**Hand-over after the customer visit: robot vacuum and mop**

The buyer imports household goods and supplies them under its own label to a large retail chain, which reopens the price every year. It wants a round floor robot that sweeps, vacuums and wipes in one pass, for flats with hard floors, low rugs and pets. Volume is 100,000 a year. It is a cheap product: cost comes before extras, but returns eat the margin.

What it must do:
- Run under furniture with 85 mm of clearance and between chair legs 340 mm apart (bristles may touch). Dry mass below 2.5 kg.
- The label will read 14.4 V, 28 W. Two hours on a charge at the lower of two suction levels; at least 1.8 kPa at the higher.
- Hold 0.2 l of dirt and 0.2 l of water. Three grades of wetness, and no puddle when it stands still.
- Travel at 0.25 m/s or more and cross 8 mm sills.
- Clean along skirtings and into corners.
- Notice furniture at a push below 5 N, never drive down stairs, and stop when lifted.
- Meet IEC 60335-2-2. No finger may reach a fast-turning part, even with the dirt container out.
- Owners empty, rinse and clear hair by hand. The battery must come out with an ordinary screwdriver.

It must fit the dock that the buyer already stocks: 19 V, 0.6 A, infrared homing beams, and two sprung contacts 80 mm apart. They press upward about 50 mm behind the robot's front edge, on contacts 9 mm above the floor. Recharging overnight is enough.

Expect dust, hair, damp floors and one run a day.

Our side is the usual appliance maker's: plastics and rubber moulding, a toolroom, presses, machining, sheet metal, electronics assembly and final assembly, with suppliers for castings, motors, cells, springs, textiles, fasteners and packaging.

The designer's answer:

**What the furniture and the dock leave me**

The 85 mm gap settles navigation first. A laser turret adds about 20 mm to a body that I can hardly build below 75, so it would stick. I steer by gyroscope, wheel encoders and infrared, and keep a flat top at 75 mm. The body is 301 mm wide and 306 long over the buffer strip.

The next choice is how dirt gets in. A driven brush roller lifts more from carpet, but its housing takes about 40 mm of length. The bin has 72 mm ahead of its filter, so less than half of its 0.23 l would remain, and hair would wind round the roller. I use an open mouth of 14 × 70 mm, fed by two side brushes, with a rubber scraper behind it.

Four 18650 cells give 14.4 V and 2.6 Ah. Laid flat in a row they need 74 mm, and only 49 lies between the caster's well and the mouth. Stacked two by two they are 37 mm square, and the main board still fits above them. From nose to tail the order is caster, battery, mouth, bin, blower, with the water tank wrapped round the tail.

**The air's way**

Air rises through a chimney with a film flap, crosses the bin and passes mesh, foam and pleats. A bought 20 W brushless blower draws it out and sends it through a duct to fourteen slots under the tail. The blower is rated at 2.0 kPa, which leaves a tenth for leaks. Soft lips seal at the mouth, where about 1 N folds them, and at the blower, where 2 N rub on the bin. That its own weight seats it isn't shown; otherwise the lid's posts, now 1 mm clear, must press it down.

Nothing senses the bin, so the blower may run with the well open. Three bars across its 25 mm inlet leave gaps of about 5 mm and 79% of the area.

**Wheels that must fall**

With water the robot weighs about 24 N. I allow 3 N of drag from the wet pad and a tenth of the weight for a rug: 5.4 N, or 0.084 N m at each 62 mm wheel. A size 370 motor at 2.7 mN m, through 59:1 at 70%, gives 0.11. At its current limit of 7.7 mN m it gives 0.32. An 8 mm step puts a lever of 20.8 mm under the wheel; with 10 N on it that takes 0.21 N m. At 92 rpm the robot does 0.30 m/s.

Rigid wheels would be cheaper, but they can't follow a dip or report that the robot has been lifted. So the gearbox is itself a swing arm, turning on a sleeve round its motor, with the axle 50 mm behind. It drops 20°, or 17 mm, and a tappet then works a switch that stops every drive.

The spring pulls about 7 N on a 28 mm horn, which is 4 N at the wheel. That is less than the wheel's share of the weight, so the arm rests on its upper stop. A stronger spring would grip better over dips, but would lift the pad.

The gears are moulded acetal and nylon; the clusters turn on 2 mm steel pins. The highest tooth stress is on the 11-tooth pinion: 18 N over 2.5 mm of face at module 0.6, with a form factor of 0.4, is 30 MPa at the peak, against about 65 for acetal. The last pinion, of nylon, sees 27 MPa, against about 45 when damp. These limits are for single loads; steady running brings about a third of the stress, and its fatigue needs a life test. The second mesh runs acetal on acetal, which wears sooner than a mixed pair, so its life is to be tested. The 4 mm axle runs in two bronze bushes. The tyre's middle lies 5 mm from the middle of the nearer one, so 10 N bends the axle with 50 N mm, or 8 MPa. One gearbox moulding fits both sides; only its covers are handed.

Each brush needs about 0.02 N m, if three tufts drag 0.08 N each at 78 mm. A small can motor through 36:1 gives 0.024.

**Touching and seeing**

The bumper slides 4 mm on two coil springs of 0.19 N/mm, each preloaded by 4 mm. Its switches trip by 2.9 mm at the latest, at 2 × 0.19 × 6.9 plus 0.7 N for the levers: 3.3 N. The springs take up only 9 mJ, though, and the loaded robot at full speed carries 0.11 J. Three infrared boards behind the bumper's window must therefore slow it first; otherwise four ribs take the knock on the chassis.

Three floor sensors look down at the nose and the flanks. The front one sees an edge 39 mm before the trailing caster's roller gets there, 0.13 s at full speed; just after reversing, while the roller still points forward, it is only about 24 mm. Nothing senses the roller, so after reversing or turning on the spot the controller must hold the robot to 0.18 m/s, which keeps the 0.13 s, over a distance that surely brings the roller behind its stem; tests must set that distance. None looks back, so the robot may reverse only over floor that it has just covered.

**Water that must stay put**

A wick would be cheapest, but it keeps dripping and gives one flow. A water pump needs a wet joint beside the electronics. I pump air instead: a small diaphragm pump pulses it into the sealed tank, and the water leaves through two valves that open at 2 kPa. A full tank stands 50 mm high, or 0.5 kPa, so the water alone can't open them. The last pulse's air stays trapped near 2 kPa, though, and 0.1 l of it drives out 0.3 ml for each degree that it warms. A vent for it must be worked out. The pulse rate sets the flow. Gutters in the mop plate lead the water to eight outlets along the pad's front edge.

**Making and joining it**

At 100,000 a year nearly everything is moulded. The body's housings are ABS, mostly with walls of 2 to 3 mm, and the drives' cases acetal; the tyres are TPE, and the lips and scraper nitrile rubber. Axles, hinge pins and caster stem are cold headed, the brass charging plates stamped, and felt, foam and cloth die cut. Motors, blower, pump, pack and switches are bought.

The chassis carries everything. Caster, plates, scraper and wheel arms go in from below; brush drives, duct, blower, pump and boards from above. Every lead but the battery's is plugged in while the chassis is open, and none goes to the shell. The dock's lead has a plug of its own series, so its 19 V can't land on a motor's socket. Then come the shell with eight screws from below, bin, lid, bumper, battery, tank and brushes.

The owner lifts out the bin, pulls out the tank, and unclips the brushes and the caster's roller. One screw frees the battery door.

**Against the brief**

- Height 75 mm under 85, and 306 mm at the longest between legs 340 apart: met. Dry mass: 2.25 kg, an estimate that the first samples must confirm.
- Suction: to be tested, with 2.0 kPa at the blower.
- Two hours: to be tested. The pack holds 37 Wh, so the average must stay below 18.7 W; at the full 28 W it lasts 1.3 hours.
- 28 W: to be tested. The motors' ratings add up to 29.5 W, but they rarely all work fully; if the robot draws more than 28, the controller must hold the blower back.
- Dirt: to be tested. The bin has 0.23 l of room, but only about 0.1 l of it lies below the chimney's top. Water about 0.23 l above the tank's seam alone: met. Three grades of wetness and no puddle: to be tested.
- Speed 0.30 m/s: met by calculation, except on the slow stretch after reversing or turning on the spot, where 0.18 m/s is below the 0.25 asked.
- Sills: missed on these figures, and my main worry. The wheels have the torque, but the brush hubs stand 3.7 mm above the floor and the caster's fork 7, so both strike an 8 mm edge first, and the hubs' domed undersides end below it, at 5.7 mm. The roller, of 11 mm radius, would need 3.5 times its load to mount it by itself. A hard push there can also swing an arm down as if the robot were lifted; the controller tells the two apart by motor current. The hubs, the chassis right above them, itself only 8 mm up, and the fork must be reshaped to climb such an edge; that has to be tested, and the fork may then catch on rugs. The test must also show that the tyres' lugs hold on the edge, where the wheels need a grip of 20.8 / (31 − 8) = 0.9.
- Skirtings: met for sweeping, with bristles reaching 14 mm beyond the side; the pad stops 59 mm short of the wall. Corners: missed by about 16 mm. Tufts of 94 mm would run under the wheels, 92 mm behind the brushes' axes. Will the buyer accept this gap, and a strip along the wall that is swept but not wiped?
- Bumper below 5 N: met head-on at the switching point, 3.3 N; missed toward the flanks, where only part of the push acts along the slide: at 49° from the nose it takes 3.3 / cos 49° = 5 N even without friction in the guides, and more beyond. There the bumper must also yield sideways onto a switch; its guides have to be worked out and tested, and may cost width. Full-speed knocks: to be tested. The switches trip before the ribs strike, but wherever the infrared fails to slow the robot, the ribs then take about 0.1 J; if it misses dark or thin legs, the speed must be cut. Stairs and lifting: to be tested.
- Dock: the plates are 80 mm apart, 51 behind the nose and 9.2 up: met. Homing: to be tested. Charging at 0.5 A takes 5.2 hours plus the taper: met overnight.
- IEC 60335-2-2, with the finger guard: to be tested.
- Care by hand: to be tested, since I estimate 50 N at each end of the caster roller's pin and 40 N to pull out the tank. The battery by one screw: met.
- Dust, hair, damp floors and one run a day: not shown. A year means 365 charges and up to 730 hours; motors, gears and cells must be tested for that, in wet dust and hair.
- Cost: not costed; that must be done before release.

One more weak spot is the open lid. I estimate that it yields at 5 to 6 N on its edge, little more than the push that makes the robot slide away. This stays open: the hinge must be strengthened, or let the lid snap off unharmed.

**Not yet fit for sills, stairs and side knocks**

The changes for sills and side knocks, the tank's vent and the lid's hinge aren't in the model that follows yet. All of them hold up the release, and so does the slow stretch after reversing or turning, until tests have set its length. The corners and the unwiped strip wait only for the buyer's answer.

design.py (build123d, millimetres) builds the pieces and their assembly, and ends with product, the parts list, where each made piece names the folder of its shop programs. Its other words: bodies: what moves as one, the first standing still; joins: how the copies of a body hold; joints: a tree, each at 0 in the pose drawn; stops: copies that meet at the end of a range; couples: gears, screws, belts and cables; followers: pushed along until they touch; rolls: how it runs on the floor; springs: their two ends; cables: drawn only; order: each copy with the way it comes from, and how far; show: about six seconds of the product at work; along: threaded on before the wire is fixed; limbs: a latch, tab or flap that bends as part of its piece; yearly: how many are made in a year; spec: the ratings, loads, sizes and flows of such a product; drives: what moves each axis. Part 1 of 4:

FILE: design.py
"""Round robot vacuum and mop. The nose points to -x, its left side to -y; the floor is z = 0."""

import math
from functools import cache

from build123d import *


# Mouldings
WALL = 2.2
THIN = 2.0
SHELL_T, TOP_T = 2.6, 2.8
DRAFT = 0.6
PLAY = 0.2
LEFT, RIGHT = SIDES = (-1, 1)
BEYOND = 250

# Tapping screws 2.2 and 2.9, and their bosses
PILOT, CLEAR, SPOT, BOSS = 1.7, 2.5, 4.6, 4.2
BIG_PILOT, BIG_CLEAR, BIG_BOSS = 2.3, 3.3, 6.0
SPOT_DEPTH = 1.4
PIN, PIN_TIGHT, PIN_LOOSE = 2.0, 1.98, 2.2
LID_PIN, HANDLE_PIN = (PIN, 16.5), (PIN, 9)

# Skin
HEIGHT = 75
SKIN_R, SKIN_Z, SKIN_DRAFT = 150.5, 16, 0.85
SHOULDER_Z, TROUGH_Z = 62.5, 68.5
RIM_OUT, RIM_IN, TROUGH_R = 146.4, 145.2, 144.2
TOP_R, TOP_FLAT_R, TOP_EDGE_Z = 138.5, 118, 73.2
SEAM_X, SEAM = -61.1, 1.2
GAP_X, GAP_SLANT = 5.6, 29

# Chassis
BELLY_Z, BELLY_R = 10, 124
NOSE_Z, NOSE_R = 15.2, 132
FRONT_R, JOINT_Z = 140.5, 18.2
COVER_T = 2.4
LEDGE_Z = BELLY_Z + COVER_T
TOWERS, TOWER_D, TOWER_Z = [(-104.5, 60.5), (-3, 71), (13.5, 140), (79.5, 116)], 8.5, 53
DOME_R, DOME_FLAT_R, DOME_Z = 30, 15, 8
APRON, APRON_STEP = [(-88.5, 20), (-73, 60)], 0.4
LABEL = (2.5, 24, -33, 33)
FLOOR_RIBS = (6, 21, 42)
VENTS, VENT_Y, VENT_PITCH, VENT_W, VENT_X = 7, 7, 5.3, 2.4, (113, 129)

# Upper shell, lid and button
DECK_Z, CHANNEL_Z, CHANNEL_X = 66.2, 63.6, (-63, -50)
WELL, WELL_CUT, WELL_FRONT_Z = (-35, 68, -53.2, 53.2), (18.7, 10.7), 53
HINGE_X, HINGE_Y, HINGE_Z, LID_SWING = -56, 70, 70.3, 101
LUG_R, LUG_W, LUG_PITCH = 2.3, 3, 3.3
EARS_Y, KNUCKLES_Y = ([HINGE_Y + k * LUG_PITCH for k in places] for places in ((-1, 1), (-2, 0, 2)))
LID_PADS, LID_PAD_GAP = [(-25, 20), (58, 20)], 1
MAGNET_X, MAGNET_D, MAGNET_T = 122, 6, 2
PANEL_SCREWS = [(-72, 88), (-114, 40)]
SOUND_HOLES = [(-39.5, y) for y in (-25, -21, -17)]
BUTTON_X, BUTTON_L, BUTTON_W, KEY_PITCH = -102, 38, 19, 17.4
BUTTON_Z, TRUNNION_D, TRUNNION_Y, BUTTON_TILT = 70, 3, 11.8, 3

# Bumper, about its own centre
BUMPER_X, BUMPER_TRAVEL, BUMPER_WALL = -2.8, 4, 3
STRIP_Z, STRIP_T, BUMPER_Z, STRIP_R = 12.5, 1.8, 22, 138.5
LIP_R, LIP_Z, SLIDE_PADS, SLIDE_PAD_H = 134, 66.8, (12, 47, 80), 0.5  # pads in degrees from the nose
WINDOW_Z, WINDOW_H, WINDOW_T = 46.3, 22, 1.7
BUFFER_Z, BUFFER_H, BUFFER_T = 27.6, 8.5, 0.8
BAND_END = -17
STRIP_SCREWS = [(145, 11.5), (145, 52), (145.8, 86.5)]  # radius, degrees from the nose
BUMPER_BOSS_Z = 29
PEGS, PEG_D = [(-118.4, 64.4), (-11.2, 136.2)], 3.2
RETURN_Y, RETURN_Z, RETURN_SEAT, RETURN_L = 22.5, 26, -125, 21
RETURN_SPRING = dict(wire=0.4, outer=5, active_coils=12, free_length=25)
TOUCH_X, TOUCH_Y, TOUCH_Z = -123.1, 44.5, 23
BUMPER_STOPS, BUMPER_YAW = (38, 92), 1.6

# Detector switch with a long stroke
SWITCH_HX = -5.4  # lever's hinge along x
SWITCH_HY = 5.3  # lever's hinge above the mounting holes
SWITCH_REACH = 10.8  # lever's length from its hinge
SWITCH_LIFT = 30  # lever's slope at rest
SWITCH_WIDE = 3.2  # lever width
SWITCH_L = 12.8  # case length
SWITCH_H = 6.5  # case height
SWITCH_T = 5.8  # case thickness
SWITCH_BELOW = 1.5  # mounting holes above the case's foot
SWITCH_PITCH = 6.5  # between the mounting holes
SWITCH_HOLE = 2  # mounting hole
SWITCH_TX = [-5.08, 0, 5.08]  # terminals along x
SWITCH_TERM_W = 1.2  # terminal width
SWITCH_TERM_L = 3.5  # terminal length
SWITCH_TERM_T = 0.5  # terminal thickness
SWITCH_PRESSED = 7.4  # the lever's tip above the holes: free at 10.8, it switches at 9.3 +-0.8 and goes down to 5.5
PUSHER_X, PUSHER_Y, PUSHER_W = TOUCH_X - SWITCH_PRESSED - BUMPER_TRAVEL, TOUCH_Y + 4.6, 7

# Tactile switch
TACT_SWITCH_W = 6  # body, both ways
TACT_SWITCH_H = 5  # height of the button's top over the board
TACT_SWITCH_HB = 3.5  # height of the body over the board
TACT_SWITCH_BUTTON = 3.5  # button diameter
TACT_SWITCH_RIM = 5  # height of the button's round part; below H if a square head for a cap stands on it
TACT_SWITCH_SQ = 0.0  # side of the square head, 0 if none
TACT_SWITCH_PX = 8  # terminals apart along x, middle of hole or pad
TACT_SWITCH_PY = 4.5  # terminals apart along y
TACT_SWITCH_LEG = 0.7  # terminal width
TACT_SWITCH_PIN = 0  # terminal length below the board's top, 0 for surface mount
TACT_SWITCH_SPAN = 9  # width over the terminals
KEY_STROKE = 0.25

# Wheels and swing arms
AXLE_X, AXLE_Z, TRACK = 8, 31, 186
TYRE_W, TYRE_LUGS, LUG_H, RIM_R, TYRE_KEYS = 19, 20, 1.7, 26.5, 6
ARM_L, ARM_R, ARM_Y, ARM_W, ARM_SPLIT, ARM_DROP = 50, 15, 104, 16.5, 13.2, 20
PIVOT_X = AXLE_X - ARM_L
TYRE_WELL = (-28, 42, 80.5, 104)
ARM_WELL_X, ARM_WELL_Y, ARM_WELL_Z = (-58, 26), 121.3, 46.3
CASE_WALL, SLEEVE_R, SLEEVE_L = 1.6, 14.2, 26
SADDLES, SADDLE_T = (0.3, 5.7, 23), 2.4  # from the arm's inner face
ARM_SCREWS = [(18, -11.3), (18, 11.3), (42, -13), (42, 13)]
ARM_BOSS_D = 6.2
COVER_X, COVER_Y = (-62.3, -18), 58.5
COVER_SCREWS = [(-58.7, 72, BELLY_Z), (-24.5, 63, BELLY_Z), (-55, 123.3, NOSE_Z)]
HORN_W, HOOK_R, HOOK_X, NOSE_L, NOSE_H = 5, 28, 19, 3.4, 4.2
HOOK_Y, HOOK_W, HOOK_T, HOOK_EYE = ARM_Y + (ARM_SPLIT + ARM_W) / 2, 4.2, 3, 1.8
WHEEL_SPRING = dict(wire=0.7, outer=7, active_coils=35.25, free_length=38)  # crossed hooks; 4 N at the wheel with its initial tension
WHEEL_SPRING_L = HOOK_X - PIVOT_X - HORN_W / 2
TAPPET_R, TAPPET_D, TAPPET_L = 22.3, 3, 5.6
DROP_X = PIVOT_X + TAPPET_R * math.sin(math.radians(ARM_DROP)) + TAPPET_D / 2 + SWITCH_PRESSED
DROP_Y, DROP_Z = 108.8, 49.5
SHAFT_D, SHAFT_TIP_D, BUSH_D, BUSH_L, BUSH_Z = 4, 3.6, 8, 4, (-8, 3.2)

# Spur gears: teeth, module, profile shift
PINION, WHEEL, BRUSH_WHEEL = (12, 0.5, 0.15), (36, 0.5, -0.15), (48, 0.5, -0.15)
MIDDLE_PINION, LAST_WHEEL = (11, 0.6, 0.15), (29, 0.6, -0.15)
LAST_PINION, AXLE_WHEEL = (10, 0.8, 0.15), (25, 0.8, -0.15)
ARM_STAGES = [(PINION, WHEEL), (PINION, WHEEL), (MIDDLE_PINION, LAST_WHEEL), (LAST_PINION, AXLE_WHEEL)]
PRESSURE_ANGLE, BACKLASH, FACE, LAYER, END_PLAY = 25, 0.1, 2.5, 2.8, 0.15
GEAR_L = FACE + LAYER + 0.1
STAGE = (PINION[0] + WHEEL[0]) * PINION[1] / 2
GEAR_Z, GEAR_TOP = 1.9, 14.5
GEAR_PIN_L, PIN_SEATS = 14, (0.8, 0.8, 1.6)
PIN_ROOMS = [(0.02, 0.02), (0.3, 0.1), (0.3, 0.02)]  # of each pin in the cover, along and across the arm

# Can motors, sizes 370 and 300
CAN_D, CAN_BOSS_D, MOTOR_SHAFT_D, MOTOR_FLAT, MOTOR_SCREWS = 24.4, 6.2, 2, 0.5, 17
WHEEL_MOTOR_L, BRUSH_MOTOR_L, ENCODER_Z = 31, 12.3, -35.5

# Side brushes
BRUSH_X, BRUSH_Y, BRUSH_R, BRUSH_Z = -84, 87, 78, 5.7
HUB_D, ARM_END_R, TUFT_ROOT_R, BRUSH_ARMS, SQUARE = 23, 25, 16, 3, 4
SLEEVE_W, SLEEVE_H, TUFT_W, TUFT_T = 5.4, 3.8, 3.4, 2.2
CLICK_Z, CLICK = 9.2, 0.4
BRUSH_POSE = {LEFT: 176, RIGHT: 191}
BOX_Z, BOX_TOP, BOX_R, EAR_Z, JOURNAL_D = 17.5, 29.6, 11.6, 27.6, 7
BOX_SCREWS = [(-17.6, 0), (35, -10), (35, 10)]
BRUSH_STAGE = (PINION[0] + BRUSH_WHEEL[0]) * PINION[1] / 2
BOX_GEAR_2 = (math.sqrt(BRUSH_STAGE**2 - (STAGE / 2) ** 2), STAGE / 2)
BOX_MOTOR = (BOX_GEAR_2[0], -STAGE / 2)
BOX_GEAR_1 = (BOX_GEAR_2[0] + STAGE * math.cos(math.radians(30)), 0)
BOX_GEAR_Z, BOX_PIN_Z, BOX_MOTOR_TURN = 19.4, 16.1, 150
COLLAR_Z, FELT_T = 12.3, 1.5

# Caster
CASTER_X, CASTER_WELL_R, TRAIL = -102.5, 24.3, 7.5
ROLLER_R, ROLLER_END_R, ROLLER_W = 11, 8.8, 22
ROLLER_PIN, ROLLER_PIN_L, ROLLER_SLOT = 3, 28, 2.85
FORK_R, FORK_Z, FORK_TOP = 18.5, 25, 33
STEM_TOP, STEM_PLAY = 44, 0.6

# Battery, charging plates and sensors
DOOR, DOOR_SCREW, DOOR_TABS = (-78, -32, -44.5, 44.5), (-67.5, 40), (-65, -46)
DOOR_LIP_W = 19
BAY, BAY_Z = (-74.8, -36, -42, 42), 50.2
CELL_D, CELL_L, PACK_L, PACK_X = 18.4, 65, 70, (BAY[0] + BAY[1]) / 2  # 18650 cells
NICKEL_T = 0.2
PLATE_X, PLATE_Y, PLATE_W, PLATE_T, PLATE_BEND = -104.5, 40, 18, 0.46, 0.5
PLATE_Z, PLATE_RECESS = 9.2, 1.2
PLATE_TOP, PLATE_LEG_Z, PLATE_TAB_W, PLATE_TAB_L = BELLY_Z + WALL + PLATE_RECESS, 12.2, 6, 3.5
PLATE_LUG_W, PLATE_LUG_Z, PLATE_LEAD_Z, PLATE_LEAD_D = 4, 19, 17, 1.5
CLIFFS, CLIFF_R, CLIFF_L, CLIFF_W, CLIFF_EYE = (-76.5, 0, 76.5), 133.6, 24, 7.5, 7
CLIFF_Z, CLIFF_TOP = 15, 21.5
PRISMS, PRISM_L, PRISM_ANGLE = 3, 2, 38
EYES, EYE_R, EYE_Z, EYE_BOARD = (-56, 0, 56), 126, 52, (-12, 12, -4.5, 9)
SMALL_BOARD_T = 1.2

# Main board
BOARD, BOARD_Z, BOARD_T = (-119, -39, -51, 51), 53.4, 1.6
BOARD_SCREWS = [(-108, 19), (-43, 38.3)]
BATTERY_SOCKET = (-53.5, 38.3)
SIDE_SOCKETS = dict(rear=-47, wheel=-62.8, drop=-75.2, cliff=-83.4, brush=-92.8, eye=-112.5)  # x, on both side edges
FRONT_SOCKETS = dict(touch=40, charge=31.5, cliff=-22, eye=11.5)  # y, on the front edge
CHARGE_PITCH = 2.5  # JST EH, for the charging plates' lead alone
CLIFF_LEAD, EYE_LEAD, LEAD_H = (8.2, 0), (7, -1.4), 4.3

# Mouth and scraper
MOUTH, THROAT_Z = (-29, -15, -35, 35), 15
SCRAPER = [(-14.4, 35.5), (-33, 54), (-18, 54), (-2.5, 38.5)]
SCRAPER_SCREWS = [(-7.5, 0), (-7.5, 29), (-7.5, -29), (-22, 49), (-22, -49)]
BLADE_T, BLADE_Z, WING_Z, RETAINER_Z = 1.2, 0.1, 2.2, 9

# Bin and filters
BIN, BIN_Z, BIN_TOP, BIN_WALL, CHIMNEY_Z = (-32, 65, -48.8, 48.8), 19, 62, 2, 40
BIN_CUT, BIN_FLANGE, BIN_SEAL_T, FLAP_T = (14, 8), 2.1, 3, 0.05
BIN_COVER_Z = BIN_TOP + 2 / 3 * BIN_SEAL_T
FLANGE_Z, SPIGOT_Z = BIN_COVER_Z - BIN_SEAL_T - THIN, BIN_TOP - 2
CLIP_X, CLIP_Z, CLIP_W, CLIP_H, CLIP_BARB = 16, 49, 10, 3.4, 1
GUIDES_X, GUIDE_Y, GUIDE_Z, GUIDE_PLAY = (-12, 52), 30, 56, 0.4
SEAL_LIP_T, INLET_PRESS, THROAT_PRESS = 0.9, 0.7, 0.4
HANDLE_Y, HANDLE_Z, HANDLE_R, KNUCKLE = 36, 68.6, 2.4, 4
FILTER_X, FILTER_L, MESH_T, FOAM_T, PLEAT_T, FILTER_SEAL_T = 42, 18.8, 0.3, 4, 11, 3
FILTER_SQUEEZE, FILTER_TAB = 0.6, (26, 12)  # the frame's narrow rim presses so far into its gasket, and the bin's wall 0.2 more

# Blower
FAN_X, FAN_Z, FAN_WALL_X, INLET_R, SEAL_R = 73, 40, 68.3, 12.5, 16.5
VOLUTE_L, FAN_MOTOR_D, FAN_MOTOR_L, FAN_MOUNT_X, MOUNT_KEY = 20, 28, 20, 104, 4
IMPELLER_R, BLADES, OUTLET_Y = 20, 9, 30.5
INLET_L, INLET_FACE = 5, -5.2
GUARD_BARS, GUARD_PITCH, GUARD_T, GUARD_DEPTH = 3, 6.6, 1.5, 3  # finger guard in the inlet
DUCT_X, DUCT_LOW, DUCT_HIGH = 110, 24.5, 31.5
DUCT_SCREWS = [(120, 0, DUCT_LOW), (100, 44, DUCT_HIGH)]

# Water tank, pump and pad
TANK_X, TANK_Y, TANK_CORNER_X, TANK_SEAM_Z = 60.2, 105.3, 90, 22
TAIL_X, TAIL_Y, TAIL_R, BULKHEAD = 134, 62, 40, 2.6
NOTCH, NOTCH_Z = [(TAIL_X - 2, 18), (TAIL_X + 5, 15.5)], 16.5
TICKS, TICK_ANGLE = [(53, 5), (47, 3), (35.5, 3), (25.5, 3)], -40  # height, length in degrees
FILL, FILL_D = (88, -84), 14
PUMP_X, PUMP_Y, PUMP_Z, PUMP_D, PUMP_L, PORT_Z = 25, 71, 24, 14, 30, 56
NOZZLE_L, NOZZLE_D, NOZZLE_BEAD_D, NOZZLE_TIP_D = 7.5, 3, 4, 2.5  # of the air coupling
CLAMP_X, CLAMP_PITCH = 49, 20.5
DRIP, MOP_SCREWS = (86, 77), [(74, 83), (101, 70.5)]
OUTLET_X, OUTLET_PITCH, OUTLET_D, GUTTER_W, GUTTER_H = 28, 17, 1.2, 2.4, 2.8
PAD = [(18, 64), (25, 74), (38, 80), (52, 91.5), (87, 91.5)]
PAD_END, PAD_T, BINDING = 125, 4, 3
MOP_Z, MOP_RIBS = 4.6, (40, 60, 80)
CATCH_X, CATCH_Y, CATCH_ROOT, CATCH_W, CATCH_H, CATCH_BEND = 49, 71.5, 67.5, 11, 1, 4.5
TAPES = [(45, 40), (95, 30)]

SUB, COMMON = Mode.SUBTRACT, Mode.INTERSECT
FRONT, SIDE = Plane.YZ, Plane.XZ


# ---------------------------------------------------------------- Sketches and features

def slope(degrees):
    return math.tan(math.radians(degrees))


def polar(r, degrees):
    return r * math.cos(math.radians(degrees)), r * math.sin(math.radians(degrees))


def from_nose(r, degrees):
    return polar(r, 180 - degrees)


def mirrored(places):
    return [(x, side * y, *rest) for side in SIDES for x, y, *rest in places]


def symmetric(half):
    return half + [(x, -y) for x, y in reversed(half)]


def skin(z):
    """The radius of the side wall at height z."""
    return SKIN_R - (z - SKIN_Z) * slope(SKIN_DRAFT)


def rect(x0, x1, y0, y1, r=0.0):
    with BuildSketch() as sketch:
        with Locations(((x0 + x1) / 2, (y0 + y1) / 2)):
            Rectangle(abs(x1 - x0), abs(y1 - y0))
        if r:
            fillet(sketch.vertices(), r)
    return sketch.sketch


def oblong(x, y, length, width):
    with BuildSketch() as sketch:
        with Locations((x, y)):
            SlotOverall(length, width)
    return sketch.sketch


def discs(d, places=((0, 0),)):
    with BuildSketch() as sketch:
        with Locations(*places):
            Circle(d / 2)
    return sketch.sketch


def contour(points, r=0.0):
    """A closed outline. A point of four numbers is reached by an arc through the first two."""
    with BuildSketch() as sketch:
        with BuildLine():
            for last, point in zip(points[-1:] + points, points):
                if len(point) == 4:
                    ThreePointArc(last[-2:], point[:2], point[2:])
                else:
                    Line(last[-2:], point)
        make_face()
        if r:
            fillet(sketch.vertices(), r)
    return sketch.sketch


def grown(profile, by, kind=Kind.ARC):
    with BuildSketch() as sketch:
        add(profile)
        offset(amount=by, kind=kind)
    return sketch.sketch


def both(profile):
    return profile + profile.mirror(SIDE)


def prism(profile, start, end, angle=DRAFT, on=Plane.XY):
    """The profile extruded along the plane's normal from start to end, narrowing by the draft angle."""
    way = math.copysign(1, end - start)
    with BuildPart() as body:
        extrude(Pos(0, 0, start) * profile, amount=abs(end - start), dir=(0, 0, way))
    solids = body.solids()
    if angle:
        neutral = Plane((0, 0, start), z_dir=(0, 0, way))
        solids = [s.draft([f for f in s.faces() if abs(f.normal_at().Z) < 0.5], neutral, angle) for s in solids]
    return Part([on.location * s for s in solids])


def round_body(profile, on=Plane.XY):
    """The profile (radius, height) revolved about the plane's normal."""
    with BuildPart() as body:
        revolve(SIDE * contour(profile), axis=Axis.Z)
    return on.location * body.part


def pull(profile, start, end, angle=DRAFT, mode=Mode.ADD, on=Plane.XY):
    add(prism(profile, start, end, angle, on), mode=mode)


def turn(profile, mode=Mode.ADD, on=Plane.XY):
    add(round_body(profile, on), mode=mode)


def posts(d, places, start, end, angle=DRAFT, mode=Mode.ADD, on=Plane.XY):
    pull(discs(d, [p[:2] for p in places]), start, end, angle, mode, on)


def holes(d, places, start, end, angle=0.0, on=Plane.XY):
    posts(d, places, start, end, angle, SUB, on)


def pilots(places, start, end, d=PILOT, mode=SUB):
    """Holes for tapping screws, drafted from their mouths."""
    posts(d + 0.05, places, start, end, DRAFT, mode)


def lead_in(d, places, z, way, size=0.3):
    """Chamfers the mouths of holes at height z; the holes run up (1) or down (-1) from there."""
    posts(d + 2 * size, places, z, z + way * (size + 0.1), 45, SUB)


def pair(part, mode=Mode.ADD):
    add([part, part.mirror(SIDE)], mode=mode)


def gear(teeth, module, shift):
    """Involute spur teeth with fully rounded roots, the first on +x."""
    pitch, pressure, step = teeth * module / 2, math.radians(PRESSURE_ANGLE), 360 / teeth
    base, tip, root = pitch * math.cos(pressure), pitch + module * (1 + shift), pitch - module * (1.25 - shift)
    thick = module * (math.pi / 2 + 2 * shift * math.tan(pressure)) - BACKLASH / 2
    foot = max(base, root + 0.35 * module)

    def flank(r, side, k):
        roll = math.acos(base / r)
        return polar(r, k * step + side * math.degrees(thick / 2 / pitch + math.tan(pressure) - pressure - math.tan(roll) + roll))

    def tooth(k):
        return [polar(root, (k - 0.5) * step) + flank(foot, -1, k), flank(pitch, -1, k) + flank(tip, -1, k), flank(tip, 1, k), flank(pitch, 1, k) + flank(foot, 1, k)]

    return contour([point for k in range(teeth) for point in tooth(k)])


def meshed(driver_turn, driver, follower, bearing):
    """The turn of a gear that stands at that bearing from its mate, so that their teeth mesh."""
    return bearing + 180 + (180 + (bearing - driver_turn) * driver[0]) / follower[0]


def bearing_to(a, b):
    return math.degrees(math.atan2(b[1] - a[1], b[0] - a[0]))


def facing_out(r, degrees, z=0.0):
    """A place on the front half, with x along the rim and y pointing outward."""
    return Rot(0, 0, 90 - degrees) * Pos(0, r, z)


def arm_place(side):
    """At the pivot on the arm's inner face, with x toward the axle and z outward."""
    return Plane((PIVOT_X, side * ARM_Y, AXLE_Z), x_dir=(1, 0, 0), z_dir=(0, side, 0)).location


def brush_place(side):
    """On the brush's axis, with x toward the middle of the robot."""
    return Pos(BRUSH_X, side * BRUSH_Y) * Rot(0, 0, -90 * side)


def spot(place, *point):
    return tuple((place * Pos(*point)).position)


# ---------------------------------------------------------------- Shared outlines

def gap_line(y, x=GAP_X):
    """A point of the slanted line on which the rear wall, or the bumper, ends."""
    return x - (SKIN_R - y) * slope(GAP_SLANT), y


def rear_half(back=0.0):
    return Pos(back, 0) * contour(symmetric([gap_line(130), gap_line(165), (200, 165)]))


def front_half():
    return contour(symmetric([(-200, 160), gap_line(160, 0), gap_line(125, 0)]))


def tail():
    return rect(0, TAIL_X, -TAIL_Y, TAIL_Y, TAIL_R)


def tank_mouth():
    return contour(symmetric([(TANK_X, TANK_Y), (TANK_CORNER_X, TANK_Y), (TANK_CORNER_X + 20, TANK_Y + 22.5), (200, TANK_Y + 22.5)]))


def tank_bay():
    return tank_mouth() - tail()


def tank_ledges():
    """The lips of the chassis on which the tank slides."""
    return both(rect(TANK_X - 5, 92, TAIL_Y - 5, TAIL_Y + 5, 2))


def wheel_cover_plan():
    front, rear = COVER_X
    corners = [(front, COVER_Y), (rear - 4, COVER_Y), (rear - 1.2, COVER_Y + 1.2, rear, COVER_Y + 4), (rear, TYRE_WELL[2]), (TYRE_WELL[0], TYRE_WELL[2]),
               (TYRE_WELL[0], ARM_Y), (-37, ARM_Y), (-37, ARM_WELL_Y), (-48, ARM_WELL_Y), (-48, 135), (front, 135)]
    return contour(corners) & discs(2 * (FRONT_R - WALL - 0.4))


def keyed_plan(front, rear, left, right, cut, r):
    """The bin and its well have their front corners cut off, so that it goes in one way only."""
    return contour([(front, left + cut[1]), (front + cut[0], left), (rear, left), (rear, right), (front + cut[0], right), (front, right - cut[1])], r)


def scraper_plan():
    return contour(symmetric(SCRAPER))


def pad_plan(inset=0.0):
    outline = contour(PAD + [(PAD_END, 0, PAD[-1][0], -PAD[-1][1])] + [(x, -y) for x, y in PAD[-2::-1]], 8)
    return grown(outline, -inset) if inset else outline


def rim_profile(z):
    """The side wall from height z up over the shoulder and down into the trough."""
    return [(skin(z), z), (skin(SHOULDER_Z), SHOULDER_Z), (148.8, 69, RIM_OUT, HEIGHT), (RIM_IN, HEIGHT), (TROUGH_R, TROUGH_Z)]


@cache
def belly(lift=0.0):
    """All that lies above the underside, raised by lift: flat in the middle, sloping up to the rim, with a dome at each brush."""
    low, high = BELLY_Z + lift, NOSE_Z + lift
    rise = (SKIN_Z - BELLY_Z) / (SKIN_R - BELLY_R)
    brushes = [Plane((BRUSH_X, side * BRUSH_Y, lift)) for side in SIDES]
    with BuildPart() as under_bumper:
        turn([(BELLY_R - 9, low - NOSE_Z + BELLY_Z), (NOSE_R, high), (160, high), (160, 0), (BELLY_R - 9, 0)])
        pull(contour(symmetric([(-200, 165), gap_line(165, GAP_X + lift), gap_line(100, GAP_X + lift)])), 0, 25, mode=COMMON)
    with BuildPart() as body:
        turn([(0, low), (BELLY_R, low), (160, low + rise * (160 - BELLY_R)), (BEYOND, low + rise * (160 - BELLY_R)), (BEYOND, BEYOND), (0, BEYOND)])
        for brush in brushes:
            turn([(0, DOME_Z + 0.3), (DOME_FLAT_R - 3, DOME_Z + 0.3), (DOME_R - 8, DOME_Z + 0.8, DOME_R + 1, BELLY_Z + 0.3), (0, BELLY_Z + 0.3)], on=brush)
        add(under_bumper.part, mode=SUB)
        for brush in brushes:
            turn([(0, DOME_Z), (DOME_FLAT_R - lift, DOME_Z), (DOME_FLAT_R - lift + 0.7, NOSE_Z + 1), (0, NOSE_Z + 1)], on=brush)
    return body.part


# ---------------------------------------------------------------- Chassis

def arm_well_plan():
    front, rear = ARM_WELL_X
    return contour([(front, ARM_WELL_Y), (rear, ARM_WELL_Y), (rear, TYRE_WELL[2]), (PIVOT_X + 14.7, TYRE_WELL[2]), (PIVOT_X + 14.7, 63.5),
                    (PIVOT_X - 13.5, 63.5), (PIVOT_X - 13.5, 76.5), (front, 76.5)])


def tyre_well(wall=0.0):
    front, rear, inner, outer = TYRE_WELL
    r = AXLE_Z + 1.6 + wall
    (x0, z0), (x1, z1) = polar(r, 171), polar(r, 4)
    arch = contour([(front - 0.4 - wall, BELLY_Z - 2), (rear + wall, BELLY_Z - 2), (AXLE_X + x1, AXLE_Z + z1), (AXLE_X, AXLE_Z + r, AXLE_X + x0, AXLE_Z + z0)])
    with BuildPart() as well:
        pull(rect(front - 9, rear + 9, inner - wall, outer + wall), BELLY_Z - 2, HEIGHT)
        pull(arch, 0, -SKIN_R, 0, COMMON, SIDE)
    return well.part


def bay_plan():
    front, rear, left, right = BAY
    step = (DOOR_SCREW[0] + 5.5, PACK_L / 2 + 0.6)
    return contour([(front, left), (rear, left), (rear, right), (step[0], right), step, (front, step[1])], 1)


def saddle_radius(depth):
    return SLEEVE_R - depth * slope(DRAFT) + PLAY / 2


def switch_pegs(x, y):
    return [(x, y - SWITCH_PITCH / 2), (x, y + SWITCH_PITCH / 2)]


def hook_window():
    """The window through which the mould reaches under the spring's eye."""
    half = HOOK_W / 2 + 0.2
    return prism(rect(HOOK_X - NOSE_L - 0.4, HOOK_X + 1.2, HOOK_Y - half, HOOK_Y + half), AXLE_Z + HOOK_R - HOOK_T / 2, ARM_WELL_Z - 1, -DRAFT)


def chassis_side():
    """What stands on the right half of the floor"""
    roof, foot = ARM_WELL_Z + WALL, BELLY_Z - 2
    seat = RETURN_SPRING["outer"] / 2 + 0.3
    drop_pegs, touch_pegs = switch_pegs(DROP_X, DROP_Y), switch_pegs(TOUCH_X, TOUCH_Y)
    with BuildPart() as side:
        pull(grown(wheel_cover_plan(), WALL) & discs(2 * (FRONT_R - WALL - 0.2)), foot, 22)
        add(belly(COVER_T + WALL), mode=SUB)  # ledge of the wheel cover
        pull(grown(arm_well_plan(), THIN), foot, roof)
        add(tyre_well(THIN))
        posts(TOWER_D + 2 * THIN, TOWERS, foot, TOWER_Z, 1)
        for x, y, z in COVER_SCREWS:
            posts(BOSS + 0.4, [(x, y)], foot, z + 10.5)
        posts(BOSS + 0.3, [spot(brush_place(RIGHT), *p) for p in BOX_SCREWS], foot, EAR_Z)
        posts(JOURNAL_D + 7, [(BRUSH_X, BRUSH_Y)], foot, COLLAR_Z)
        pull(rect(PLATE_X - 14, PLATE_X + 14, PLATE_Y - 14, PLATE_Y + 14, 4), foot, PLATE_TOP)
        # cradle of the bumper's spring, with a flared mouth and a ramp that lead its free end in
        mouth = RETURN_SEAT - 9.5
        slot = contour(symmetric([(mouth - 0.1, seat + 1), (mouth + 3, seat), (RETURN_SEAT, seat)]))
        pull(Pos(0, RETURN_Y) * (rect(mouth, RETURN_SEAT + THIN, -seat - 2.2, seat + 2.2) - slot), foot, RETURN_Z + 3)
        pull(rect(mouth, RETURN_SEAT + 1, RETURN_Y - 0.8, RETURN_Y + 0.8), foot, RETURN_Z - seat)
        pull(contour([(mouth - 1, RETURN_Z - seat - 2), (mouth + 4, RETURN_Z - seat + 0.5), (mouth - 1, RETURN_Z - seat + 0.5)]), -RETURN_Y - 1, 1 - RETURN_Y, 0, SUB, SIDE)
        # seats and pegs of the bumper switch and the drop switch
        posts(BOSS, touch_pegs, foot, TOUCH_Z)
        posts(PIN + 0.04, touch_pegs, TOUCH_Z, TOUCH_Z + SWITCH_T, 0)
        posts(BOSS, drop_pegs, roof, DROP_Z)
        posts(PIN + 0.04, drop_pegs, DROP_Z, DROP_Z + SWITCH_T, 0)
        # post of the wheel spring, with a level eye on the spring's axis
        pull(rect(HOOK_X - NOSE_L, ARM_WELL_X[1] + 1.4, HOOK_Y - HOOK_W / 2, HOOK_Y + HOOK_W / 2), roof, AXLE_Z + HOOK_R + HOOK_T / 2)
        holes(HOOK_EYE, [(HOOK_X - 0.1, HOOK_Y)], AXLE_Z + HOOK_R - HOOK_T, AXLE_Z + HOOK_R + HOOK_T)
    return side.part


def plate_seat():
    """A recess round the pad that backs the charging plate, and the slots of its legs."""
    half, below = PLATE_W / 2, BELLY_Z - 2
    with BuildPart() as room:
        pull(rect(-12, 12, -12, 12, 3), below, BELLY_Z + PLATE_RECESS)
        for side in SIDES:
            pull(rect(side * (half - 1.2), side * (half + 0.1), -half - PLAY, half + PLAY), below, PLATE_TOP + 1, 0)
    return room.part - plate_pad()


def plate_pad():
    half = PLATE_W / 2
    return prism(rect(1.2 - half, half - 1.2, PLAY - half, half - PLAY), BELLY_Z + WALL, PLATE_Z + PLATE_T, 0)


def apron():
    """The underside steps up ahead of two lines from the caster's well to the domes."""
    plan = contour(symmetric([*APRON, (BRUSH_X, BRUSH_Y), (-SKIN_R, BRUSH_Y)])) - discs(2 * DOME_R + 1, mirrored([(BRUSH_X, BRUSH_Y)]))
    return prism(plan - both(Pos(PLATE_X, PLATE_Y) * rect(-10, 10, -10, 10)), DOME_Z, BELLY_Z + APRON_STEP, 0)


def chassis_side_room():
    """Wells, seats and holes of the right half."""
    roof, below = ARM_WELL_Z + WALL, BELLY_Z - 2
    horn_stop = HORN_W / 2 / math.cos(math.radians(ARM_DROP)) + (roof - AXLE_Z) * slope(ARM_DROP)
    with BuildPart() as saddles:
        for depth in SADDLES:
            y = ARM_Y - depth
            pull(rect(ARM_WELL_X[0] - 1, PIVOT_X + 15.8, y - SADDLE_T, y), ARM_WELL_Z + 0.1, AXLE_Z + 2)
            holes(2 * saddle_radius(depth), [(PIVOT_X, AXLE_Z)], 3 - y, -1 - y, on=SIDE)
        pull(rect(AXLE_X - 3.5, AXLE_X + 2, ARM_Y + ARM_SPLIT - 2, ARM_Y + ARM_SPLIT + 2), ARM_WELL_Z + 0.1, AXLE_Z + ARM_R, 0)  # the arm's upper stop
    with BuildPart() as room:
        pull(grown(wheel_cover_plan(), PLAY), DOME_Z - 1, 22)
        add(belly(COVER_T), mode=SUB)
        pull(arm_well_plan(), below, ARM_WELL_Z)
        add(tyre_well())
        add(saddles.part, mode=SUB)
        pull(rect(PIVOT_X - HORN_W / 2 - 1, PIVOT_X + horn_stop, HOOK_Y - 2.3 - TAPPET_L, HOOK_Y + 2), ARM_WELL_Z - 1, roof + 1, 0)  # slot of the horn
        pull(rect(PIVOT_X - 8, PIVOT_X + 6, 65.5, 74, 2), ARM_WELL_Z - 1, roof + 1, 0)  # way of the motor's lead
        boss_x, boss_z = PIVOT_X + ARM_SCREWS[-1][0], AXLE_Z + ARM_SCREWS[-1][1] + ARM_BOSS_D / 2
        pull(rect(boss_x - 3, boss_x + 3, ARM_Y - 0.6, ARM_WELL_Y - 0.5), ARM_WELL_Z - 1, boss_z + PLAY, 0)  # room for the arm's screw boss
        add(hook_window())
        posts(TOWER_D, TOWERS, below, TOWER_Z - WALL, 1)
        posts(BIG_CLEAR, TOWERS, TOWER_Z - 3, TOWER_Z + 1, 0)
        for x, y, z in COVER_SCREWS:
            pilots([(x, y)], z + 1, z + 9, mode=Mode.ADD)
        posts(SPOT + 1.4, COVER_SCREWS[:1], BELLY_Z, LEDGE_Z, 0)  # flat seat on the flank of the dome
        pilots([spot(brush_place(RIGHT), *p) for p in BOX_SCREWS], EAR_Z, EAR_Z - 7, mode=Mode.ADD)
        posts(JOURNAL_D + 2.8, [(BRUSH_X, BRUSH_Y)], DOME_Z - 1, COLLAR_Z + 1)
        add(Pos(PLATE_X, PLATE_Y) * plate_seat())
        for (x, y), play in zip(PEGS, (BUMPER_YAW, PLAY)):  # slots that guide the bumper and keep it from coming off; the front ones let it yaw
            slot = rect(-PEG_D / 2, PEG_D / 2 + BUMPER_TRAVEL + 0.4, -PEG_D / 2 - play, PEG_D / 2 + play, 1.2)
            pull(Pos(x + BUMPER_X, y) * slot, NOSE_Z - 0.1, JOINT_Z + 1, 0)
        for k in range(VENTS):
            y = VENT_Y + k * VENT_PITCH
            end = VENT_X[1] - max(y - TAIL_Y + TAIL_R, 0) ** 2 / 70
            pull(oblong((VENT_X[0] + end) / 2, y, end - VENT_X[0], VENT_W), below, SKIN_Z, 0)
    return room.part


def cliff_seat():
    """Lamp and receiver each look through a black well of their own: the screw's boss stands in a wall between them."""
    pocket = rect(-CLIFF_L / 2, CLIFF_L / 2, -CLIFF_W / 2, CLIFF_W / 2)
    with BuildPart() as partition:
        pull(discs(BOSS + 0.1) + rect(-0.8, 0.8, -CLIFF_W / 2 - 0.6, CLIFF_W / 2 + 0.4), CLIFF_Z, CLIFF_TOP)
    with BuildPart() as seat:
        pull(grown(pocket, 1.7), NOSE_Z + 1, CLIFF_Z - WALL, 3)
        pull(grown(pocket, 1.4) & rect(-20, 20, -20, CLIFF_W / 2 - 0.3), NOSE_Z + 1, CLIFF_TOP + SMALL_BOARD_T)
        add(partition.part)
    with BuildPart() as room:
        pull(grown(pocket, PLAY / 2), CLIFF_Z, CLIFF_TOP + 2, -DRAFT)
        for x in (-CLIFF_EYE, CLIFF_EYE):
            pull(Pos(x, 0) * cliff_eye(PLAY), BELLY_Z, CLIFF_Z + 1, 0)
        add(partition.part, mode=SUB)
        pilots([(0, 0)], CLIFF_TOP + 0.1, CLIFF_Z + 0.3, mode=Mode.ADD)
    return seat.part, room.part


def cliff_eye(play=0.0):
    return rect(-4 - play, 4 + play, -2.5 - play, 2.5 + play, 0.8)


def eye_post():
    """Carries a wall board on its boss; the fence behind keeps the board square"""
    foot, top, rear = BELLY_Z - 2, EYE_Z - SMALL_BOARD_T, EYE_BOARD[2] - PLAY
    with BuildPart() as post:
        pull(discs(BOSS) + rect(-0.6, 0.6, rear - 0.5, 0), top, foot, -DRAFT)
        pull(rect(-4, 4, rear - 1.2, rear), EYE_Z, foot, -DRAFT)
        pilots([(0, 0)], top, top - 9)
    return post.part


def clamp_screws():
    return [(CLAMP_X, PUMP_Y + side * CLAMP_PITCH / 2) for side in SIDES]


def port_notch():
    """The notch in the tank's bulkhead that takes the air coupling."""
    return contour([(PUMP_Y - 2.6, PORT_Z), (PUMP_Y, PORT_Z - 2.6, PUMP_Y + 2.6, PORT_Z), (PUMP_Y + 3, HEIGHT), (PUMP_Y - 3, HEIGHT)])


def chassis_middle():
    """Battery bay, throat, caster well and cradles"""
    foot, caster = BELLY_Z - 2, [(CASTER_X, 0)]
    with BuildPart() as cradles:  # of the blower and the pump
        pull(rect(FAN_WALL_X, FAN_WALL_X + 2.4, 1 - TAIL_Y, TAIL_Y - 1) + rect(FAN_MOUNT_X, FAN_MOUNT_X + 2.4, -21, 21), foot, FAN_Z - PLAY / 2)
        holes(2 * SEAL_R - PLAY, [(0, FAN_Z)], FAN_WALL_X - 1, FAN_MOUNT_X + 4, on=FRONT)
        pull(rect(FAN_MOUNT_X - 1, FAN_MOUNT_X + 4, -MOUNT_KEY / 2, MOUNT_KEY / 2), FAN_Z - SEAL_R - 2.6, FAN_Z, 0, SUB)
        for x in (PUMP_X + 6, CLAMP_X):
            pull(rect(x - 1, x + 1, PUMP_Y - 8.6, PUMP_Y + 8.6), foot, PUMP_Z - 2)
        pull(rect(PUMP_X - 1.8, PUMP_X - 0.2, PUMP_Y - 5, PUMP_Y + 5) + rect(PUMP_X + PUMP_L + 0.1, TANK_X - 1, PUMP_Y - 0.8, PUMP_Y + 0.8), foot, PUMP_Z - 3)  # its end stops
        posts(BOSS + 0.3, clamp_screws(), foot, PUMP_Z - PLAY)  # short, so that the screws draw the strap tight over the pump
        pilots(clamp_screws(), PUMP_Z, PUMP_Z - 6.5)
        holes(PUMP_D, [(PUMP_Y, PUMP_Z)], PUMP_X + 1, CLAMP_X + 3, on=FRONT)
        pull(both(rect(BIN[1] - 15, BIN[1] - 3, 39, 40.5)), foot, BIN_Z)  # rests of the bin
        pull(both(rect(BAY[1] + 1, BIN[0] - GUIDE_PLAY, GUIDE_Y - 0.8, GUIDE_Y + 0.8)), foot, BAY_Z)  # its front guides
        pull(contour([(BIN[0], BAY_Z - 6), (BIN[0], BAY_Z + 1), (BAY[1] + 1.2, BAY_Z + 1)]), -WELL[3], WELL[3], 0, SUB, SIDE)
    with BuildPart() as bulkhead:
        pull((grown(tank_bay(), BULKHEAD) - tank_bay()) & discs(2 * RIM_OUT), BELLY_Z, TROUGH_Z - SHELL_T - 0.1)
        pull(port_notch(), TANK_X - 4, TANK_X + 1, 0, SUB, FRONT)
    with BuildPart() as middle:
        pull(grown(rect(*DOOR), WALL) + grown(scraper_plan(), WALL), foot, LEDGE_Z + WALL)
        pull(grown(bay_plan(), THIN), foot, BAY_Z + THIN)
        pull(grown(rect(*MOUTH, 2), 3), foot, THROAT_Z)
        posts(2 * (CASTER_WELL_R + THIN), caster, foot, FORK_TOP + WALL)
        pull(rect(CASTER_X + CASTER_WELL_R - 2, BAY[0] - 1, -10.5, 10.5), foot, FORK_TOP + WALL)
        posts(SHAFT_D + 4.4, caster, FORK_TOP, STEM_TOP)
        posts(BOSS + 0.3, mirrored(BOARD_SCREWS[:1]), FORK_TOP, BOARD_Z)
        posts(BOSS + 0.3, mirrored(BOARD_SCREWS[1:]), BAY_Z, BOARD_Z)
        posts(BOSS + 0.3, SCRAPER_SCREWS + [DOOR_SCREW], foot, BIN_Z)
        for x, y, z in DUCT_SCREWS:
            posts(BOSS + 0.3, [(x, y)], foot, z - THIN)
            pilots([(x, y)], z - THIN, z - THIN - 6.3)
        pull(sum((rect(x - 0.7, x + 0.7, -WELL[3], WELL[3]) for x in FLOOR_RIBS), both(rect(FLOOR_RIBS[0], FLOOR_RIBS[-1], 19.3, 20.7))), foot, BIN_Z - 1.5)
        add([cradles.part, bulkhead.part, *(facing_out(EYE_R, a) * eye_post() for a in EYES)])
    return middle.part


def detent(play=0.0):
    """A catch of the tank from the side: 30 degrees lead it in, and 45 hold it but let go to a pull."""
    foot, top, front, rear = MOP_Z + WALL - 0.5, BELLY_Z + CATCH_H + play, CATCH_X - 2 - play, CATCH_X + 1.5
    return contour([(front - 0.1, foot), (rear + 0.4, foot), (rear + 0.3, BELLY_Z - 0.3), (rear - CATCH_H - play, top), (front + (CATCH_H + 0.3) / slope(30), top), (front, BELLY_Z - 0.3 + play)])

def chassis_middle_room():
    below, caster = BELLY_Z - 2, [(CASTER_X, 0)]
    with BuildPart() as room:
        pull(bay_plan() - rect(PACK_X - 0.6, PACK_X + 0.6, DOOR[2], -PACK_L / 2 - 0.6), below, BAY_Z)
        holes(BOSS + 0.2, mirrored(BOARD_SCREWS[1:]), BAY_Z, BAY_Z - 4.5, DRAFT)
        pull(door_plan(PLAY) + grown(scraper_plan(), PLAY), below, LEDGE_Z, 0)
        add([door_slot(x) for x in DOOR_TABS])
        pull(Pos(*BATTERY_SOCKET) * rect(-5.5, 5.5, -3.5, 3.1, 1), BAY_Z - 1, BOARD_Z, 0)
        pull(rect(*MOUTH, 2), below, THROAT_Z + 1)
        posts(2 * CASTER_WELL_R, caster, below, FORK_TOP + 0.05)
        for end in (FORK_TOP - 1, STEM_TOP + 1):
            posts(SHAFT_D + PLAY / 2, caster, (FORK_TOP + STEM_TOP) / 2, end, -DRAFT)
        posts(SHAFT_D + PLAY + 0.6, caster, STEM_TOP, STEM_TOP - 0.4, 45)
        pilots(mirrored(BOARD_SCREWS), BOARD_Z, BOARD_Z - 6.3, mode=Mode.ADD)
        pilots(SCRAPER_SCREWS + [DOOR_SCREW], LEDGE_Z, BIN_Z + 0.1, mode=Mode.ADD)
        pull(rect(*LABEL, 2.5), below, BELLY_Z + 0.3, 0)  # recess for the rating label
        pair(prism(detent(0.2), -CATCH_Y - CATCH_W / 2, -CATCH_Y + CATCH_W / 2, 0, SIDE))  # for the tank's catches
    return room.part


@cache
def make_chassis():
    plan = discs(2 * FRONT_R) + (discs(2 * (SKIN_R - WALL - 0.3)) & rear_half())
    side, side_room, (seat, seat_room) = chassis_side(), chassis_side_room(), cliff_seat()
    with BuildPart() as chassis:
        pull(plan, DOME_Z - 1, JOINT_Z, 0)
        add(belly(WALL) & prism(grown(plan, -WALL), DOME_Z, JOINT_Z + 1, -DRAFT), mode=SUB)
        pull(tank_bay() - tank_ledges(), 0, JOINT_Z + 1, 0, SUB)
        pull(tank_bay() & tank_ledges(), BELLY_Z + WALL, JOINT_Z + 1, 0, SUB)
        add([side, side.mirror(SIDE), chassis_middle()])
        add(belly(), mode=COMMON)
        add(apron(), mode=SUB)
        add([facing_out(CLIFF_R, a) * seat for a in CLIFFS] + [Pos(PLATE_X, side * PLATE_Y) * plate_pad() for side in SIDES])
        add([side_room, side_room.mirror(SIDE), chassis_middle_room(), *(facing_out(CLIFF_R, a) * seat_room for a in CLIFFS)], mode=SUB)
    return chassis.part


def door_plan(play=0.0):
    """Its lip reaches to the caster's well, where a nail lifts it."""
    front, rear, left, right = DOOR
    half = DOOR_LIP_W / 2 + play
    return rect(front - play, rear + play, left - play, right + play, 2 + play) + rect(front - 3, front + 1, -half, half)


def door_slot(x):
    """A window in the ledge, open upward, over whose far edge the door's tab hooks."""
    return prism(rect(x - 4.3, x + 4.3, DOOR[2] - 4, BAY[2] + 1), LEDGE_Z - 0.4, LEDGE_Z + WALL + 2, 0)


@cache
def make_wheel_cover(side):
    """Holds the swing arm in its well, and carries the lower halves of its bearings."""
    with BuildPart() as cover:
        pull(wheel_cover_plan(), DOME_Z - 1, 22, 0)
        add(belly(), mode=COMMON)
        add(belly(COVER_T), mode=SUB)
        for depth in SADDLES:
            y = ARM_Y - depth
            pull(rect(PIVOT_X - 11.5, PIVOT_X + 11.5, y - SADDLE_T, y), LEDGE_Z - 0.5, AXLE_Z - 9.5)
            holes(2 * saddle_radius(depth), [(PIVOT_X, AXLE_Z)], 3 - y, -1 - y, on=SIDE)
        for x in (PIVOT_X - 10.4, PIVOT_X + 10.4):  # ribs that tie the saddles
            pull(rect(x - 0.9, x + 0.9, ARM_Y - SADDLES[-1] - 1, ARM_Y - SADDLES[0] - 1), LEDGE_Z - 0.5, AXLE_Z - 11.5)
        swept = Pos(PIVOT_X, AXLE_Z) * Rot(0, 0, -ARM_DROP) * oblong(ARM_L / 2, 0, ARM_L + 2 * ARM_R + 0.8, 2 * ARM_R + 0.8)
        pull(swept, PLAY - ARM_Y, -ARM_WELL_Y - 0.1, 0, SUB, SIDE)
        posts(SPOT + 1, COVER_SCREWS[:1], BELLY_Z + 1, LEDGE_Z, 0)
        for x, y, z in COVER_SCREWS:
            holes(CLEAR, [(x, y)], z - 1, z + 4)
            holes(SPOT, [(x, y)], z - 2, z + SPOT_DEPTH)
        if side == LEFT:
            mirror(about=SIDE, mode=Mode.REPLACE)
    return cover.part


@cache
def make_battery_door():
    with BuildPart() as door:
        pull(door_plan() - discs(2 * CASTER_WELL_R, [(CASTER_X, 0)]), BELLY_Z, LEDGE_Z, 0)
        for x in DOOR_TABS:  # tabs that hook over the floor
            tab = contour([(DOOR[2] + 2, LEDGE_Z - 0.5), (DOOR[2] + 2, LEDGE_Z + 1.4), (DOOR[2] - 2.4, LEDGE_Z + 1.4), (DOOR[2] - 2.4, LEDGE_Z), (DOOR[2], LEDGE_Z - 0.3)])
            pull(tab, x - 4, x + 4, 0, on=FRONT)
        holes(CLEAR, [DOOR_SCREW], BELLY_Z, LEDGE_Z)
        holes(SPOT, [DOOR_SCREW], BELLY_Z, BELLY_Z + SPOT_DEPTH)
    return door.part


@cache
def make_scraper():
    """Its thin lip wipes the floor; the wings are cut up where the bristles sweep the dirt in under them."""
    with BuildPart() as scraper:
        pull(scraper_plan(), LEDGE_Z - BLADE_T, LEDGE_Z, 0)
        pull(scraper_plan() - Pos(BLADE_T + 0.3, 0) * scraper_plan(), LEDGE_Z, 6, 0)
        pull(scraper_plan() - Pos(BLADE_T, 0) * scraper_plan(), 6, BLADE_Z, 0)
        holes(2 * BRUSH_R + 2, mirrored([(BRUSH_X, BRUSH_Y)]), 0, WING_Z)
        pull(both(rect(SCRAPER[1][0] + 5, 0, SCRAPER[1][1], 60)), 0, LEDGE_Z, 0, SUB)
        holes(CLEAR + 0.3, SCRAPER_SCREWS, 0, LEDGE_Z)
    return scraper.part


@cache
def make_scraper_retainer():
    top = LEDGE_Z - 0.85 * BLADE_T
    with BuildPart() as retainer:
        pull(scraper_plan() & Pos(BLADE_T + 0.5, 0) * scraper_plan(), RETAINER_Z, top, 0)
        holes(CLEAR, SCRAPER_SCREWS, RETAINER_Z, top)
        holes(SPOT, SCRAPER_SCREWS, RETAINER_Z, RETAINER_Z + SPOT_DEPTH)
    return retainer.part


def bent_strip(points):
    """The section of the plate's strip along these corners of its middle line, with square ends."""
    with BuildSketch() as section:
        with BuildLine():
            FilletPolyline(*points, radius=PLATE_BEND + PLATE_T / 2)
        trace(line_width=PLATE_T)
    return section.sketch


def charging_plate(tab):
    """A channel whose legs pass through the floor, each with a tab whose middle line runs through these points (inward, up)."""
    half, leg, face = PLATE_W / 2, (PLATE_W - PLATE_T) / 2, PLATE_Z + PLATE_T / 2

    def section(points):
        return bent_strip([(x - leg, z) for x, z in reversed(points)] + [(-leg, face), (leg, face)] + [(leg - x, z) for x, z in points])

    with BuildPart() as plate:
        pull(section([(0, PLATE_LEG_Z)]), -half, half, 0, on=SIDE)
        pull(section(tab), -PLATE_TAB_W / 2, PLATE_TAB_W / 2, 0, on=SIDE)
        pull(rect(half - PLATE_T, half, half - PLATE_LUG_W, half), PLATE_LEG_Z, PLATE_LUG_Z, 0)  # lug into which the lead is soldered
        holes(PLATE_LEAD_D, [(half - PLATE_LUG_W / 2, PLATE_LEAD_Z)], 0, PLATE_W, on=FRONT)
    return plate.part


@cache
def make_charging_plate():
    """Its face lies on a pad of the floor, and its tabs are folded down inside."""
    z = PLATE_TOP + PLATE_T / 2
    return charging_plate([(0, z), (PLATE_TAB_L, z)])


@cache
def make_cliff_lens():
    """One window. Its prisms turn the beam 24 degrees toward the other window, so that the two cross at the floor; the board holds it down by its legs."""
    top, inner, outer, half = CLIFF_Z + 1, BOSS / 2 + 0.3 - CLIFF_EYE, CLIFF_L / 2 - CLIFF_EYE, CLIFF_W / 2
    with BuildPart() as lens:
        pull(rect(inner, outer, -half, half, 0.5), top, CLIFF_Z)
        pull(cliff_eye(), CLIFF_Z, CLIFF_Z - 1.4, 2)
        pull(both(rect(-3.8, 3.8, half - 1.4, half - 0.1)), top, CLIFF_TOP)
        for k in range(PRISMS):
            x = (k - PRISMS / 2) * PRISM_L
            pull(contour([(x, top), (x + PRISM_L, top), (x + 0.1, top + (PRISM_L - 0.1) * slope(PRISM_ANGLE))]), 1 - half, half - 1, 0, on=SIDE)
    return lens.part


# ---------------------------------------------------------------- Upper shell, panel, lid and button

def shell_body(inset=0.0):
    front = FRONT_R - min(inset, WALL)
    outside = rim_profile(SKIN_Z) + [(0, TROUGH_Z), (0, SKIN_Z)]
    inside = [(skin(BELLY_Z) - inset, BELLY_Z), (skin(SHOULDER_Z) - inset, SHOULDER_Z), (149.2 - inset, TROUGH_Z - inset), (0, TROUGH_Z - inset), (0, BELLY_Z)]
    with BuildPart() as body:
        turn(inside if inset else outside)
        pull(rear_half(inset), BELLY_Z - 1, HEIGHT + 1, mode=COMMON)
        posts(2 * front, [(0, 0)], JOINT_Z - inset, DECK_Z - inset, SKIN_DRAFT)
    return body.part


def shell_notches():
    """Openings that run out of the shell's lower edge: for the tank, the infrared eyes, the bumper's springs and its pushers."""
    with BuildPart() as notches:
        pull(tank_mouth() - rect(0, TANK_CORNER_X + 4, -SKIN_R, SKIN_R), 0, SHOULDER_Z + 0.3)
        for angle in EYES:
            pull(facing_out(FRONT_R, angle) * rect(-11, 11, -4, 8), 0, EYE_Z + 1)
        pull(both(rect(-150, -132, RETURN_Y - 4, RETURN_Y + 4)), 0, RETURN_Z + 3)
        pull(both(rect(-145, -120, TOUCH_Y + SWITCH_HX + 1, PUSHER_Y + PUSHER_W / 2 + 2)), 0, BUMPER_BOSS_Z + 1)
    return notches.part


def shell_edge():
    """What the chassis fills below the joint."""
    with BuildPart() as edge:
        pull(discs(2 * (SKIN_R - WALL)) + (rect(-200, 50, -160, 160) - rear_half(-0.5)), 0, JOINT_Z, 0)
    return edge.part


def well_plan():
    return keyed_plan(*WELL, WELL_CUT, 3)


def bin_well():
    return prism(well_plan(), JOINT_Z + 1, HEIGHT, -DRAFT)


def well_reliefs():
    """The well's front wall ends over the battery bay, and its rear wall at the blower's axis."""
    return [prism(rect(WELL[0] - 4, WELL[0] + 4.5, -70, 70), 0, WELL_FRONT_Z), prism(rect(WELL[1] - 3.5, WELL[1] + 4, -70, 70), 0, FAN_Z + PLAY / 2)]


def bin_guides():
    """Ribs in the well, between which the bin slides; their tops are ramps"""
    top, front, rear = BIN_TOP + 1, WELL[0] - 1, WELL[1] + 1
    with BuildPart() as guides:
        for x in GUIDES_X:
            pull(both(rect(x - 0.9, x + 0.9, BIN[3] - 1, WELL[3] + 1)), JOINT_Z + 1, top)
        pull(both(rect(front, BIN[0] + 1, GUIDE_Y - 0.8, GUIDE_Y + 0.8)), WELL_FRONT_Z, top)
        pull(both(rect(BIN[1] - 1, rear, GUIDE_Y - 0.8, GUIDE_Y + 0.8)), FAN_Z + PLAY / 2, top)
        pull(bin_plan(GUIDE_PLAY), BIN_Z, GUIDE_Z, -DRAFT, SUB)
        pull(bin_plan(GUIDE_PLAY + bin_flare(GUIDE_Z)), GUIDE_Z, top + 1, -35, SUB)
    return guides.part


def hinge_lug(profile, y, width, root):
    """A lug of the lid's hinge from its profile about the axis, drafted from the height of its root."""
    tip = HEIGHT if root < HINGE_Z else CHANNEL_Z
    return prism(Pos(HINGE_X, HINGE_Z) * contour(profile), -y - width, -y + width, 0, SIDE) & prism(rect(-70, 20, y - width / 2, y + width / 2), root, tip)


def key_points():
    return [(BUTTON_X + side * KEY_PITCH / 2, 0) for side in SIDES]
